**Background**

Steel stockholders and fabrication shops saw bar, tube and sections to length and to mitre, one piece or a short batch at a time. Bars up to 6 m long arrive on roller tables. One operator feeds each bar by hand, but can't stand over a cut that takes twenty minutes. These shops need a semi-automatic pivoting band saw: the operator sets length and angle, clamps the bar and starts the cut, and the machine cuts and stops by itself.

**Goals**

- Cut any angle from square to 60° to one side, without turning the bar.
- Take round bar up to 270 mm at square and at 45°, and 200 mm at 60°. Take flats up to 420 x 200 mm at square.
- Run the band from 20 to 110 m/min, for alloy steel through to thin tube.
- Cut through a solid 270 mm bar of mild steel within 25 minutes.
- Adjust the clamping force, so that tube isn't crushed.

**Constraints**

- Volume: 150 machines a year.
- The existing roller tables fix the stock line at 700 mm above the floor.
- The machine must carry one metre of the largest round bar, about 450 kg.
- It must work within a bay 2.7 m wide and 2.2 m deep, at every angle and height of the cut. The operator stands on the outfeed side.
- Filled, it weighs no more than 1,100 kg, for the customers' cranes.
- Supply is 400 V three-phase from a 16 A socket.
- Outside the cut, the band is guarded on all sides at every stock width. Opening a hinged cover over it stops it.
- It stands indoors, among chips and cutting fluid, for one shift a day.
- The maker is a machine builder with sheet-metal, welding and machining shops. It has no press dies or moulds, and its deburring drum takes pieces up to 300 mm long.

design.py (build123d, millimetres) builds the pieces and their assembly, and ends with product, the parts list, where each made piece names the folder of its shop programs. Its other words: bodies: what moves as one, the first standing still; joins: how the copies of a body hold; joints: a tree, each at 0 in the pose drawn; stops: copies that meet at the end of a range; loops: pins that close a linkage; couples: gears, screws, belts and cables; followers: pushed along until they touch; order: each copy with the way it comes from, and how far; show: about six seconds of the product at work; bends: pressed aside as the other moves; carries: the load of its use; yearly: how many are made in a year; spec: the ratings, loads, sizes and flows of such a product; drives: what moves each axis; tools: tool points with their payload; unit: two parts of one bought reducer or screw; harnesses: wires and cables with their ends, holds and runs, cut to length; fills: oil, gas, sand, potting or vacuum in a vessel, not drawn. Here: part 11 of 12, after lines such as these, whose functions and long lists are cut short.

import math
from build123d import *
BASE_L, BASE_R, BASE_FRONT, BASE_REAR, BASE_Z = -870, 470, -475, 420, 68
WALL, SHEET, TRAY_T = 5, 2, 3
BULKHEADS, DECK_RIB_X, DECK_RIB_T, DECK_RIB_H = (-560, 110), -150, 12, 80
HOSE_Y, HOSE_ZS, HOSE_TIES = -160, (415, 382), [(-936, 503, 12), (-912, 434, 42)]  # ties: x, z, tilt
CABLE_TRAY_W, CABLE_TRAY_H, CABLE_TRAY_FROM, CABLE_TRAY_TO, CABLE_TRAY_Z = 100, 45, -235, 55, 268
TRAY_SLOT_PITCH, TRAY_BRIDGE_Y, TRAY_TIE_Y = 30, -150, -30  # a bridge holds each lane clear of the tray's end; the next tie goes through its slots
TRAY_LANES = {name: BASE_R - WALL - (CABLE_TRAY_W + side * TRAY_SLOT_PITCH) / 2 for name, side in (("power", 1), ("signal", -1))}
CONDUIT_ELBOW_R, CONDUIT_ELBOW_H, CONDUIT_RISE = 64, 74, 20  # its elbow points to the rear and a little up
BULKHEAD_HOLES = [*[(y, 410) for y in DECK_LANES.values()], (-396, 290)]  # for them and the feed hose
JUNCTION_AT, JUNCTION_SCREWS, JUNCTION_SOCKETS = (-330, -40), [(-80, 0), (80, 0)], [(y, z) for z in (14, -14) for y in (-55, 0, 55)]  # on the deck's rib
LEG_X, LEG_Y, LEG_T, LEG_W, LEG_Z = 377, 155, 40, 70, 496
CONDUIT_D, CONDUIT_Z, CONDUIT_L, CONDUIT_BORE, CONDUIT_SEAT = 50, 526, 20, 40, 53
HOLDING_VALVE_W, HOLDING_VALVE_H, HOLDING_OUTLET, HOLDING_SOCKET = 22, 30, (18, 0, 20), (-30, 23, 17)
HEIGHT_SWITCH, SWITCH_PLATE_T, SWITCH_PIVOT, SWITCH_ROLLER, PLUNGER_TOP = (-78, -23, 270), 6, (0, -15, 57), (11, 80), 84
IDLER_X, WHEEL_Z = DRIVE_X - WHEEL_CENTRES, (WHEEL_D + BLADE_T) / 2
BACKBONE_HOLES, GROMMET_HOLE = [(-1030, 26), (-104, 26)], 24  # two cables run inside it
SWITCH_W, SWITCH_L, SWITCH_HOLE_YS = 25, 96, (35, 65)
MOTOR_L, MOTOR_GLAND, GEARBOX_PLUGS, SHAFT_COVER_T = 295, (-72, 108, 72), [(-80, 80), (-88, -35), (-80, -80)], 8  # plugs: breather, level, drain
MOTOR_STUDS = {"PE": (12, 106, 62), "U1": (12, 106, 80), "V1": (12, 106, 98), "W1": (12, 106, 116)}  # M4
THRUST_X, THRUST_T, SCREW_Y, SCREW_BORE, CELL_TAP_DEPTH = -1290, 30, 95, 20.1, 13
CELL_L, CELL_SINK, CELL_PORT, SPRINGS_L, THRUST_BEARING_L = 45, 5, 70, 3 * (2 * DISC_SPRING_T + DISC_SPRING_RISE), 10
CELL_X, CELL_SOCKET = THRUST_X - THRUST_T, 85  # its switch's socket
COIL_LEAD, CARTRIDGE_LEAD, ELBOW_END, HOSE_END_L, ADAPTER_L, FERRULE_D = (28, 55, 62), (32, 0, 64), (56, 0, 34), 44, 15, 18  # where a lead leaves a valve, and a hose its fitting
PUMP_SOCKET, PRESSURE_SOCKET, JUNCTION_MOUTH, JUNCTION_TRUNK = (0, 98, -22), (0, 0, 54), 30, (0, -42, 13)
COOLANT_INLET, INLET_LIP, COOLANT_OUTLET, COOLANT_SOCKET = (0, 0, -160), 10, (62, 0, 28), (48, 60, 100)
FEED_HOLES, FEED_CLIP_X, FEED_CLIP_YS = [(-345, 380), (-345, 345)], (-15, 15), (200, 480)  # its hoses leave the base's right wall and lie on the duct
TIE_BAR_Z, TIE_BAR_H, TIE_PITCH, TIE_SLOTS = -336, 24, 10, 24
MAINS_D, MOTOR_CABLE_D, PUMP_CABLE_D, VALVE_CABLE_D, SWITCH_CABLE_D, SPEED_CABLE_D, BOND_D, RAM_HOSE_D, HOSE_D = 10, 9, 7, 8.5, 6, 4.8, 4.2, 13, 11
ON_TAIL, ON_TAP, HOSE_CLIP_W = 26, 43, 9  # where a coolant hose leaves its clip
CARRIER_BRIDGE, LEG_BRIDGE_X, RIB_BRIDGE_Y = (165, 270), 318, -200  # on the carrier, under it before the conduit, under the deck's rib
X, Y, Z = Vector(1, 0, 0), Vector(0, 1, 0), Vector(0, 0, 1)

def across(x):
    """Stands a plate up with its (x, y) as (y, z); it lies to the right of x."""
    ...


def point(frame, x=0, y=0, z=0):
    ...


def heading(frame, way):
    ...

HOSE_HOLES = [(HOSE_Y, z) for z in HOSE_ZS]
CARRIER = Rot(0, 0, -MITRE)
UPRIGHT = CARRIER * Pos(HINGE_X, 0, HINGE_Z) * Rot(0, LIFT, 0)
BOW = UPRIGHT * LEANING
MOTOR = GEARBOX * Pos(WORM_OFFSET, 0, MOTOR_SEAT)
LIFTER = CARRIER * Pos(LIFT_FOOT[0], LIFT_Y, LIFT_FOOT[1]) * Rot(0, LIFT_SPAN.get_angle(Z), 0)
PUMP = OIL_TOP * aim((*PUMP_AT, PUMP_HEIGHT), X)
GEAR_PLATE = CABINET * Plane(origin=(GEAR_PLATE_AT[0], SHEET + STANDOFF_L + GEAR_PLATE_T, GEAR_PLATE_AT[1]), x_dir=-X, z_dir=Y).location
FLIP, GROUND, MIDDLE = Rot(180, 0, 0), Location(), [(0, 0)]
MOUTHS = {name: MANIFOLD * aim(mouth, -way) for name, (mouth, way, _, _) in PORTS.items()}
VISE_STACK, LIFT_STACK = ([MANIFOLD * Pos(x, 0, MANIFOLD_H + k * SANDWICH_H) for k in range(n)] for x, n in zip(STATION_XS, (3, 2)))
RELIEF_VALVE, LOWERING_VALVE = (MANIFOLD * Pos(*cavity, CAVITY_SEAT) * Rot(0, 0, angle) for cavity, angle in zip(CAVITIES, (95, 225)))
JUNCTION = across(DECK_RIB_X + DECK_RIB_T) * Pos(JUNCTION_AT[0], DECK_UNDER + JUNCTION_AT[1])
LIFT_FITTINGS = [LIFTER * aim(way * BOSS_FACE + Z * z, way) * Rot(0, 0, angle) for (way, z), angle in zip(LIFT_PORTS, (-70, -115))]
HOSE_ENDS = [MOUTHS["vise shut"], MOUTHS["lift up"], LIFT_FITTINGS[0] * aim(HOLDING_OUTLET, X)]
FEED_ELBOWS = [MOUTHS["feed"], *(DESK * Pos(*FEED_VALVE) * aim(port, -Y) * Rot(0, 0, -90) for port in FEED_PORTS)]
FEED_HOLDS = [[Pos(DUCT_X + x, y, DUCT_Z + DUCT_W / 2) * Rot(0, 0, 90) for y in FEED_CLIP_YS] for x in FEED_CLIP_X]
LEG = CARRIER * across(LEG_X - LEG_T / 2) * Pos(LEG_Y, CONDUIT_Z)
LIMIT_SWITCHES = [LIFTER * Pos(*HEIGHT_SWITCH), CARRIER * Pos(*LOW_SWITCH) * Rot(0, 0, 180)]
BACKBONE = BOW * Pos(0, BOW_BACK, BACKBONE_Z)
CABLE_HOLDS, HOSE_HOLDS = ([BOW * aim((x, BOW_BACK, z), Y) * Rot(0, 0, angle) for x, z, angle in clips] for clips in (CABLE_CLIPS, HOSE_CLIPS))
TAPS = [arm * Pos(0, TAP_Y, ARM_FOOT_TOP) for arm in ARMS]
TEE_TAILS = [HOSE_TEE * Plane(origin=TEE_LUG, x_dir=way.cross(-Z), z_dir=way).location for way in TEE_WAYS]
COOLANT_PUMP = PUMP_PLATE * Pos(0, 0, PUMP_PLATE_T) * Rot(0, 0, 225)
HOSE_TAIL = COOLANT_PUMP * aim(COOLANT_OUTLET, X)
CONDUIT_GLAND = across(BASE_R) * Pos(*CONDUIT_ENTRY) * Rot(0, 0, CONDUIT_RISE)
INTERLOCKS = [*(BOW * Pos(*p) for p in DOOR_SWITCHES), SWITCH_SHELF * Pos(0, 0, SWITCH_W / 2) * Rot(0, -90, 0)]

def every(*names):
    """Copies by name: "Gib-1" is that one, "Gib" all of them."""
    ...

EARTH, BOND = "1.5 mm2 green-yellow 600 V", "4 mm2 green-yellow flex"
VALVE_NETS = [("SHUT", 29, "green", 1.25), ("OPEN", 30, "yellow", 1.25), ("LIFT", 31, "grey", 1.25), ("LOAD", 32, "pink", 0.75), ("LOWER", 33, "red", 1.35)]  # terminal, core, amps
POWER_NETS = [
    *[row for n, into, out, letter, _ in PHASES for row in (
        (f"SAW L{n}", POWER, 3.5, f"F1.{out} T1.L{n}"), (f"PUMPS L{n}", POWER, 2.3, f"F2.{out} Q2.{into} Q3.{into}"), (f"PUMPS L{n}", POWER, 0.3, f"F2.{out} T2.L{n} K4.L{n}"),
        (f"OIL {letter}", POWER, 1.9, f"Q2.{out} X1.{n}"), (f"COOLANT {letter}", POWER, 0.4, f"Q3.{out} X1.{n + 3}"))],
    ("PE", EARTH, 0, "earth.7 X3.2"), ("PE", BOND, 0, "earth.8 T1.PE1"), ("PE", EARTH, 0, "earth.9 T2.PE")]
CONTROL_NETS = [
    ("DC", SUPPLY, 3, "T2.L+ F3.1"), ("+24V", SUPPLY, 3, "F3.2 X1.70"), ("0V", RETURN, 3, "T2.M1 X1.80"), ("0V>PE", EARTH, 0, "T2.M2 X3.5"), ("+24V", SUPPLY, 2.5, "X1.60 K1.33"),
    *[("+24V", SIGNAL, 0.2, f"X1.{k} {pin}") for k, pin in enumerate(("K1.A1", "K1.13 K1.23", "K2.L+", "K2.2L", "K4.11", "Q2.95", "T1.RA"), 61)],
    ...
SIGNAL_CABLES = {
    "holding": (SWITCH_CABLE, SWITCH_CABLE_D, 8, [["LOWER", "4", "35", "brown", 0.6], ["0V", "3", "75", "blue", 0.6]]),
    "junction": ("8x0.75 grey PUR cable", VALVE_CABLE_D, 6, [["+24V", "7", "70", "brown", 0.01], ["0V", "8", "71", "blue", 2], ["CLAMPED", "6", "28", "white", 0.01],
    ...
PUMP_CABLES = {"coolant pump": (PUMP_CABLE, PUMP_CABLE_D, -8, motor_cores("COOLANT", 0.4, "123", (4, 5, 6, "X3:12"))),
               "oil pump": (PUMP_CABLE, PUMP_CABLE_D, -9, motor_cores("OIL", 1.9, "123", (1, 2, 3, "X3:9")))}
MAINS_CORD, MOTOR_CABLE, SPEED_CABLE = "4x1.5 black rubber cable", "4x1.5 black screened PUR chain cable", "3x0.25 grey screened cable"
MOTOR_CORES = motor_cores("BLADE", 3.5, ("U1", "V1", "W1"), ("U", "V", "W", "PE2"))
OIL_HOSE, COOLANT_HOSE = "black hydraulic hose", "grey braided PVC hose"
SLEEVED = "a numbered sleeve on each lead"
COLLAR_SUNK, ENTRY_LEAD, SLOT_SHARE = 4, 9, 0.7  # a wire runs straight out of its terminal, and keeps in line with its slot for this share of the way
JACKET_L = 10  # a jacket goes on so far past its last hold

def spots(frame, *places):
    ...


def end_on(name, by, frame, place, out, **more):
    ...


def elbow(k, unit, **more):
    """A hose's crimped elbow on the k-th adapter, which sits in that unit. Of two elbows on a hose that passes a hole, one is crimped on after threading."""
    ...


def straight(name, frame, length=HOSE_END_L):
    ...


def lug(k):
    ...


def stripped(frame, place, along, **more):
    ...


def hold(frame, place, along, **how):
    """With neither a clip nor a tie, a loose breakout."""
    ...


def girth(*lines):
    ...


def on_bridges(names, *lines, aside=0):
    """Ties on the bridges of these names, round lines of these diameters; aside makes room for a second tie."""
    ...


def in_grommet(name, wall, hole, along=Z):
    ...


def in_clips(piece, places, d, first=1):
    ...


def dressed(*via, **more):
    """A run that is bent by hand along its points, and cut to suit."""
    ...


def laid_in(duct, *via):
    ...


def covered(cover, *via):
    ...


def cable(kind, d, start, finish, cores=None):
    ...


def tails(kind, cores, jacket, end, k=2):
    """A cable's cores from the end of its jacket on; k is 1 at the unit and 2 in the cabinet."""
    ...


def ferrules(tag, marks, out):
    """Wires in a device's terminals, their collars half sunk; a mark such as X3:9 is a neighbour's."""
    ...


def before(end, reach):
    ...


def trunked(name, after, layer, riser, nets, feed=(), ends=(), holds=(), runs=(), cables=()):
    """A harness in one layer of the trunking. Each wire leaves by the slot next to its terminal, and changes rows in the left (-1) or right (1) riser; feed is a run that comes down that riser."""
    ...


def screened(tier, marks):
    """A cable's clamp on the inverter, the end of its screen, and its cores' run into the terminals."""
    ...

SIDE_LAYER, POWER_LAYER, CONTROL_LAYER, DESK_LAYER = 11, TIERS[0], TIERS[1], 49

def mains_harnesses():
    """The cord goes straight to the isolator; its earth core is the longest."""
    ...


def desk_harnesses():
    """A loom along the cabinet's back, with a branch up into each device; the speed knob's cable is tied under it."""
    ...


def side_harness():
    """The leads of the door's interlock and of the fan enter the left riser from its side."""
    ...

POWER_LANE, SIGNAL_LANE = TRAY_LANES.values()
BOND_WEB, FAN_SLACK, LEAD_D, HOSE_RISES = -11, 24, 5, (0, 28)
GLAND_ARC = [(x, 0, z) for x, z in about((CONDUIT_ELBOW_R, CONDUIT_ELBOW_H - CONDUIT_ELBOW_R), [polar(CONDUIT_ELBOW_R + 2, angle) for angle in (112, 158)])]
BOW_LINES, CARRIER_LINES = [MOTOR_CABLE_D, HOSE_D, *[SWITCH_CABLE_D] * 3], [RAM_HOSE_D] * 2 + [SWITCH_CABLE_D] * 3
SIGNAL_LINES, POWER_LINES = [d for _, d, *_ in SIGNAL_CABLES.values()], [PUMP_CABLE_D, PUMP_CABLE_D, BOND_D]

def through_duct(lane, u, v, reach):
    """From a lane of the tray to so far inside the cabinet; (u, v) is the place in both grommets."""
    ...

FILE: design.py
def machine_harness():
    """The lift cylinder's hoses and the coolant hose share the conduit with the bow's cables."""
    ends, holds, runs = screened(0, [core[2] for core in MOTOR_CORES])
    ends |= {
        "motor": end_on("Motor case", "ring M4", MOTOR, MOTOR_STUDS["U1"], -X, row=heading(MOTOR, Y), pins={mark: point(MOTOR, *p) for mark, p in MOTOR_STUDS.items()}),
        "motor jacket": stripped(MOTOR, Vector(*MOTOR_GLAND) + X * 38, X, body="bow"),
        **{name: end_on(f"Door switch-{k + 1}", "M12 4", INTERLOCKS[k], (0, SWITCH_L, 0), Y, exit=heading(BOW, -X)) for k, name in enumerate(("idler door", "drive door"))},
        "tension": end_on("Load cell", "M12 4", BOW, (CELL_X - CELL_L / 2, SCREW_Y, WHEEL_Z - CELL_SOCKET), -Z),
        "height": end_on("Height switch", "lead", LIMIT_SWITCHES[0], (0, SWITCH_PIVOT[1], -22), -Z), "cut end": end_on("Cut end switch", "lead", LIMIT_SWITCHES[1], (27.5, SWITCH_PIVOT[1], 24), X),
        "holding": end_on("Holding valve", "M12 4", LIFT_FITTINGS[0], HOLDING_SOCKET, X), "junction": end_on("Junction box", "M17 8", JUNCTION, JUNCTION_TRUNK, -Y, exit=X),
        "oil pump": end_on("Pump motor case", "M12 power 4", PUMP, PUMP_SOCKET, Z, keyed=SLEEVED),
        "coolant pump": end_on("Coolant pump", "M12 power 4", COOLANT_PUMP, COOLANT_SOCKET, X, exit=-Z, keyed=SLEEVED),
        "base": lug(1), "shell": lug(2), "X3": ferrules("X3", "78", -Y),
        "lift foot": straight("Ram hose end-3", HOSE_ENDS[2]), "lift head": elbow(3, "Lift barrel", fitted_in_place=True), "lift up": straight("Ram hose end-2", HOSE_ENDS[1]), "lift down": elbow(5, "Manifold"),
        "tee": straight("Hose tee", TEE_TAILS[0], ON_TAIL), "tail": straight("Hose tail", HOSE_TAIL, ON_TAIL)}
    (left, y), (right, _) = BACKBONE_HOLES
    holds |= {
        "motor gland": hold(MOTOR, Vector(*MOTOR_GLAND) + X * 10, X, by="Motor case"), **in_clips("Cable clip", CABLE_HOLDS, SWITCH_CABLE_D),
        **{f"backbone {k}": in_grommet(f"Backbone grommet-{k}", BACKBONE, hole) for k, hole in enumerate(BACKBONE_HOLES, 1)},
        **on_bridges("web side", MOTOR_CABLE_D, SWITCH_CABLE_D), **on_bridges("web top", HOSE_D, SWITCH_CABLE_D, SWITCH_CABLE_D), **on_bridges("web foot", *BOW_LINES),
        "ferrule": hold(HOSE_ENDS[2], (FERRULE_D / 2 + 5, 0, 28), Z, tie="Ram hose end-3"), "on hose": hold(HOSE_ENDS[2], (0, 0, HOSE_END_L + 40), Z),
        **on_bridges("carrier", SWITCH_CABLE_D), **on_bridges("leg", *BOW_LINES, *CARRIER_LINES), "sleeve": hold(LEG, (0, 0, LEG_T + CONDUIT_L / 2), Z, by="Conduit end"),
        "gland": hold(CONDUIT_GLAND, (CONDUIT_ELBOW_R + 6 + CONDUIT_L / 2, 0, CONDUIT_ELBOW_H), X, by="Conduit gland"), "wall": hold(CONDUIT_GLAND, (0, 0, -6), Z, by="Conduit gland"),
        **on_bridges("rib, pump deck 1, pump deck 2", PUMP_CABLE_D), **on_bridges("pump deck 3", PUMP_CABLE_D, PUMP_CABLE_D), **on_bridges("valve deck 1, valve deck 2, valve deck 3", VALVE_CABLE_D),
        **on_bridges("power tray 1", MOTOR_CABLE_D, *POWER_LINES), **on_bridges("signal tray 1", *SIGNAL_LINES),
        **{f"{name} tray 2": hold(GROUND, (TRAY_LANES[name], TRAY_TIE_Y, CABLE_TRAY_Z + SHEET + girth(*lines) / 2), Y, tie="Cable tray")
           for name, lines in (("power", [MOTOR_CABLE_D, *POWER_LINES]), ("signal", SIGNAL_LINES))},
        **on_bridges("motor rise", MOTOR_CABLE_D), **on_bridges("signal drop, signal floor", *SIGNAL_LINES), **on_bridges("power drop", *POWER_LINES), **on_bridges("floor 1, floor 2", BOND_D, *POWER_LINES),
        "bond tie": hold(GEAR_PLATE, (BOND_WEB * TIE_PITCH, TIE_BAR_Z, BOND_D + 2), Y, tie="Tie bar")}
    runs += [
        # On the bow
        dressed("motor", *spots(MOTOR, (-14, 106, 89), Vector(*MOTOR_GLAND) + X * 44), "motor jacket"),
        ["motor jacket", 28, "motor gland", 292, "web side"], ["drive door", 116, "clip 5", 145, "clip 6", 142, "web side"],
        covered("spiral", "web side", 259, *spots(UPRIGHT, (30, 240, 222), (-20, 225, 208), (-72, 210, 198)), "web foot"),  # through the holes of both webs
        ["tension", 112, "clip 1", 145, "clip 2", 122, "clip 3", 145, "clip 4", 149, "backbone 1"], ["idler door", 89, "backbone 1"],
        ["backbone 1", 1010, *spots(BACKBONE, (left, y, 60), (right, y, 60)), "backbone 2", 126, "web top"], ["tee", 149, "web top"], covered("ties", "web top", 149, "web foot"),
        # Over the lift's hinge and the cylinder's pivot: the bend under the carrier takes up the travel
        covered("ties", "web foot", 513, *spots(CARRIER, (160, 165, 640), (165, 160, 570), (250, 155, 526)), "leg"),
        ["lift foot", 40, "on hose"], covered("ties", "on hose", 256, *spots(CARRIER, (140, 185, 580)), "leg"), ["lift head", 494, *spots(CARRIER, (170, 200, 620), (175, 195, 570)), "leg"],
        ["height", 290, *spots(LIFTER, (-70, -72, 205), (-20, -94, 190), (45, -80, 150)), "ferrule"], ["holding", 38, "ferrule"], ["ferrule", 59, "on hose"],
        ["cut end", 94, "carrier", 286, *spots(CARRIER, (178, 185, 590)), "leg"],
        # Over the mitre: the conduit's loop beside the base
        ["leg", LEG_X - LEG_BRIDGE_X + (LEG_T + CONDUIT_L) / 2, "sleeve"],
        covered(f"conduit {CONDUIT_BORE}", "sleeve", 1100, *spots(GROUND, (620, -120, 530), (780, -20, 470), (720, 70, 330), (570, -70, 270)), "gland"),
        laid_in("Conduit gland-1", "gland", *spots(CONDUIT_GLAND, *GLAND_ARC), "wall"),
        # In the base; the coolant pump's cable and hose hang in loops that let its tank out far enough to empty the chip box
        ["wall", 590, "lift up"], ["wall", 676, point(GROUND, 110, -270, 205), "lift down"],
        ["wall", 520, *spots(GROUND, (380, -320, 180), (290, -380, 160), (200, -360, 200), (175, -290, 265)), "tail"],
        ["wall", 246, *spots(GROUND, (395, -280, 265), (398, -230, 305)), "power tray 1"], covered("ties", "wall", 235, *spots(GROUND, (415, -285, 250), (428, -240, 302)), "signal tray 1"),
        ["junction", 185, "valve deck 1", 145, "valve deck 2", 145, "valve deck 3", 263, point(GROUND, 425, -270, 370), "signal tray 1"],
        ["oil pump", 108, "rib", 235, "pump deck 1", 145, "pump deck 2", 145, "pump deck 3", 220, point(GROUND, 395, -245, 370), "power tray 1"],
        ["pump deck 3", 440, *spots(GROUND, (290, -280, 350), (335, -270, 230), (305, -268, 170), (270, -265, 230)), "coolant pump"],
        dressed("base", *spots(GROUND, (460, -335, 297), (383, -310, 320), (383, -220, 320), (POWER_LANE, -175, 297)), "power tray 1"),
        *[[f"{lane} tray 1", 123, f"{lane} tray 2"] for lane in TRAY_LANES],
        # Through the duct and in the cabinet
        laid_in("Duct-1", "power tray 2", *through_duct(POWER_LANE, -8, 14, 74), holds["motor rise"]["at"] - Z * 25, "motor rise"), ["motor rise", 141, "screen clamp"],
        laid_in("Duct-1", "signal tray 2", *through_duct(SIGNAL_LANE, 11, -5, 50), holds["signal drop"]["at"] + Z * 30, "signal drop"), covered("ties", "signal drop", 122, "signal floor"),
        laid_in("Duct-1", "power tray 2", *through_duct(POWER_LANE, -12, -9, 45), holds["power drop"]["at"] + Z * 30, "power drop"), covered("ties", "power drop", 141, "floor 1", 145, "floor 2"),
        ["shell", 165, "floor 1"], ["floor 2", 128, "bond tie"], dressed("bond tie", holds["bond tie"]["at"] + Z * 9, before(ends["X3"], ENTRY_LEAD + 5), "X3")]
    fields, wires = [], tails(MOTOR_CABLE, MOTOR_CORES, "motor jacket", "motor", 1) + tails(MOTOR_CABLE, MOTOR_CORES, "screen", "T1")
    for fan, lane in (("signal floor", SIGNAL_CABLES), ("floor 2", PUMP_CABLES)):  # each cable rises to a tie of its own, and is stripped above it
        for name, (kind, d, web, cores) in lane.items():
            tie, jacket, end, place = f"{name} tie", f"{name} jacket", f"X1 {name}", Vector(web * TIE_PITCH, TIE_BAR_Z, d / 2)
            holds[tie] = hold(GEAR_PLATE, place, Y, tie="Tie bar")
            ends |= {jacket: stripped(GEAR_PLATE, place + Y * JACKET_L, Y), end: ferrules("X1", [core[2] for core in cores], -Y)}
            reach = holds[tie]["at"] - holds[fan]["at"]
            runs += [[fan, round(math.hypot(reach.X, reach.Y)) + FAN_SLACK, tie, JACKET_L, jacket], dressed(jacket, ends[jacket]["at"] + Z * 6, before(ends[end], ENTRY_LEAD + 2), end)]
            fields.append(cable(kind, d, name, jacket, cores))
            wires += tails(kind, cores, jacket, end)
    return {"name": "Machine", "after": "Duct grommet-1", "ends": ends, "holds": holds, "runs": runs, "wires": [*wires, ["PE", "base.1", "X3.7", BOND, 0], ["PE", "shell.1", "X3.8", BOND, 0]],
            "cables": [cable(MOTOR_CABLE, MOTOR_CABLE_D, "motor jacket", "screen", MOTOR_CORES), *fields,
                       cable(OIL_HOSE, RAM_HOSE_D, "lift up", "lift foot"), cable(OIL_HOSE, RAM_HOSE_D, "lift down", "lift head"), cable(COOLANT_HOSE, HOSE_D, "tail", "tee")]}


def junction_lead(name, socket, unit, cores, *via, **holds):
    """It passes under the deck's rib and turns back into its socket."""
    plug = end_on("Junction box", "M12 4", JUNCTION, (*JUNCTION_SOCKETS[socket], JUNCTION_MOUTH), Z, keyed=SLEEVED)
    return {"name": name, "after": "@power pack", "ends": {"unit": unit, "box": plug}, "holds": holds, "runs": [["unit", *via, "box"]], "cables": [cable("2x0.5 grey PUR cable", LEAD_D, "unit", "box", cores)]}


def coil(valve, stack, way):
    return end_on(valve, "lead", stack[-1], (COIL_LEAD[0], way * COIL_LEAD[1], COIL_LEAD[2]), X)


def valve_lead(name, k, unit, socket, amps, *via):
    return junction_lead(name, socket, unit, [[VALVE_NETS[k][0], "1", "4", "black", amps], ["0V", "2", "3", "blue", amps]], *via)


def hose(name, after, kind, d, start, finish, holds, *via):
    return {"name": name, "after": every(after)[0], "ends": {"in": start, "out": finish}, "holds": holds, "runs": [["in", *via, "out"]], "cables": [cable(kind, d, "in", "out")]}


def vise_hoses():
    """They leave the left wall rising, and are tied together twice before they part."""
    ends = {"open": elbow(4, "Manifold", fitted_in_place=True), "shut": straight("Ram hose end-1", HOSE_ENDS[0]), "rod side": elbow(1, "Vise barrel"), "cap side": elbow(2, "Vise barrel")}
    holds = {name: hold(Pos(x, HOSE_Y, z) * Rot(0, -tilt, 0), (0, 0, 0), Z) for name, (x, z, tilt) in zip(("upper", "lower"), HOSE_TIES)}
    holds |= {name: holds["upper"] | {"at": holds["upper"]["at"] - holds["upper"]["along"] * down} for name, down in (("lower tie", 28), ("upper tie", 16))}
    holds |= {f"grommet {k}": in_grommet(f"Grommet-{k}", across(BASE_L), hole, Z.rotate(Axis.X, HOSE_RISES[k - 1])) for k, hole in enumerate(HOSE_HOLES, 1)}
    runs = [["open", 570, "grommet 1", 50, "lower"], ["shut", 510, "grommet 2", 70, "lower"], covered("white ties", "lower", 46, "lower tie"), ["lower tie", 12, "upper tie"], covered("white ties", "upper tie", 16, "upper"),
            ["upper", 200, *spots(GROUND, (-914, HOSE_Y, 550), (-872, HOSE_Y, 570)), "rod side"], ["upper", 345, *spots(GROUND, (-970, HOSE_Y, 536), (-1040, HOSE_Y, 556), (-1160, HOSE_Y, 543)), "cap side"]]
    return {"name": "Vise hoses", "after": "@vise", "ends": ends, "holds": holds, "runs": runs,
            "cables": [cable(OIL_HOSE, RAM_HOSE_D, "open", "rod side"), cable(OIL_HOSE, RAM_HOSE_D, "shut", "cap side")]}


def feed_hose(name, k, start, inside, *via):
    """Through the right wall, along it, clear of the conduit, and on the duct to the desk."""
    outside = {"grommet": in_grommet(f"Feed grommet-{k + 1}", across(BASE_R - WALL), FEED_HOLES[k]), **on_bridges("right wall", HOSE_D, aside=(0.5 - k) * HOSE_D),
               **in_clips("Feed hose holder", FEED_HOLDS[k], HOSE_D, 2 * k + 1)}
    grommet, tie, first, second = outside
    return hose(name, "@cabinet", OIL_HOSE, HOSE_D, start, elbow(k + 7, "Feed valve"), inside | outside, *via, grommet, 290, tie, 307 + 15 * k, first, 280, second, 655 + 5 * k)

harnesses = [
    trunked("Power", "Terminal row-1", POWER_LAYER, -1, POWER_NETS, ["earth"], {"earth": ferrules("X2", "789", -Y)}), trunked("Control", "Terminal row-1", CONTROL_LAYER, 1, CONTROL_NETS),
    *mains_harnesses(), *desk_harnesses(), side_harness(), machine_harness(),
    {"name": "Door earth", "after": "Mains plug-1", "ends": {"shell": lug(3), "door": lug(4)}, "runs": [["shell", 290, "door"]], "wires": [["PE", "shell.1", "door.1", BOND, 0]]},
    valve_lead("Vise shut lead", 0, coil("Directional valve", VISE_STACK, -1), 0, 1.25, 370, *spots(GROUND, (-144, -385, 330), (-30, -385, 365))),
    valve_lead("Vise open lead", 1, coil("Directional valve", VISE_STACK, 1), 2, 1.25, 370, *spots(GROUND, (-144, -262, 330), (-30, -268, 365))),
    valve_lead("Lift lead", 2, coil("Lift valve", LIFT_STACK, 1), 5, 1.25, 260, *spots(GROUND, (-144, -278, 335), (-42, -278, 355))),
    valve_lead("Loading lead", 3, end_on("Relief valve", "lead", RELIEF_VALVE, CARTRIDGE_LEAD, Z), 1, 0.75, 295, *spots(GROUND, (-144, -302, 335), (-30, -318, 365))),
    valve_lead("Lowering lead", 4, end_on("Lowering valve", "lead", LOWERING_VALVE, CARTRIDGE_LEAD, Z), 4, 0.75, 245, *spots(GROUND, (-144, -365, 335), (-42, -342, 355))),
    junction_lead("Pressure switch lead", 3, end_on("Pressure switch", "M12 4", MOUTHS["switch"], PRESSURE_SOCKET, Z, exit=X),
                  [["+24V", "1", "1", "brown", 0.01], ["CLAMPED", "4", "4", "black", 0.01]], 176, "ferrule", 235, point(GROUND, -20, -400, 310),
                  ferrule=hold(FEED_ELBOWS[0], Vector(*ELBOW_END) + (-12, 0, FERRULE_D / 2 + 3), X, tie="Feed elbow-1")),
    vise_hoses(),
    feed_hose("Feed hose", 0, elbow(6, "Manifold", fitted_in_place=True), {"bulkhead": in_grommet("Bulkhead grommet-3", across(BULKHEADS[1]), BULKHEAD_HOLES[2])}, 251, "bulkhead", 374),
    feed_hose("Feed return hose", 1, straight("Feed hose end", MOUTHS["feed return"]), {}, 603),
    hose("Left tap hose", "@tee", COOLANT_HOSE, HOSE_D, straight("Hose tee", TEE_TAILS[1], ON_TAIL), straight("Coolant tap-1", TAPS[0], ON_TAP), in_clips("Coolant hose holder", HOSE_HOLDS, HOSE_D),
         89, "clip 3", 180, "clip 2", 180, "clip 1", 533, *spots(UPRIGHT, (-740, 192, 366), (-790, 160, 342), (-788, 92, 328)), point(TAPS[0], -46, 48, 176)),
    hose("Right tap hose", "@tee", COOLANT_HOSE, HOSE_D, straight("Hose tee", TEE_TAILS[2], ON_TAIL), straight("Coolant tap-2", TAPS[1], ON_TAP), {}, 298),
]

product = {
    "name": "Semi-automatic pivoting mitre band saw, 300 mm",
    "yearly": 150,
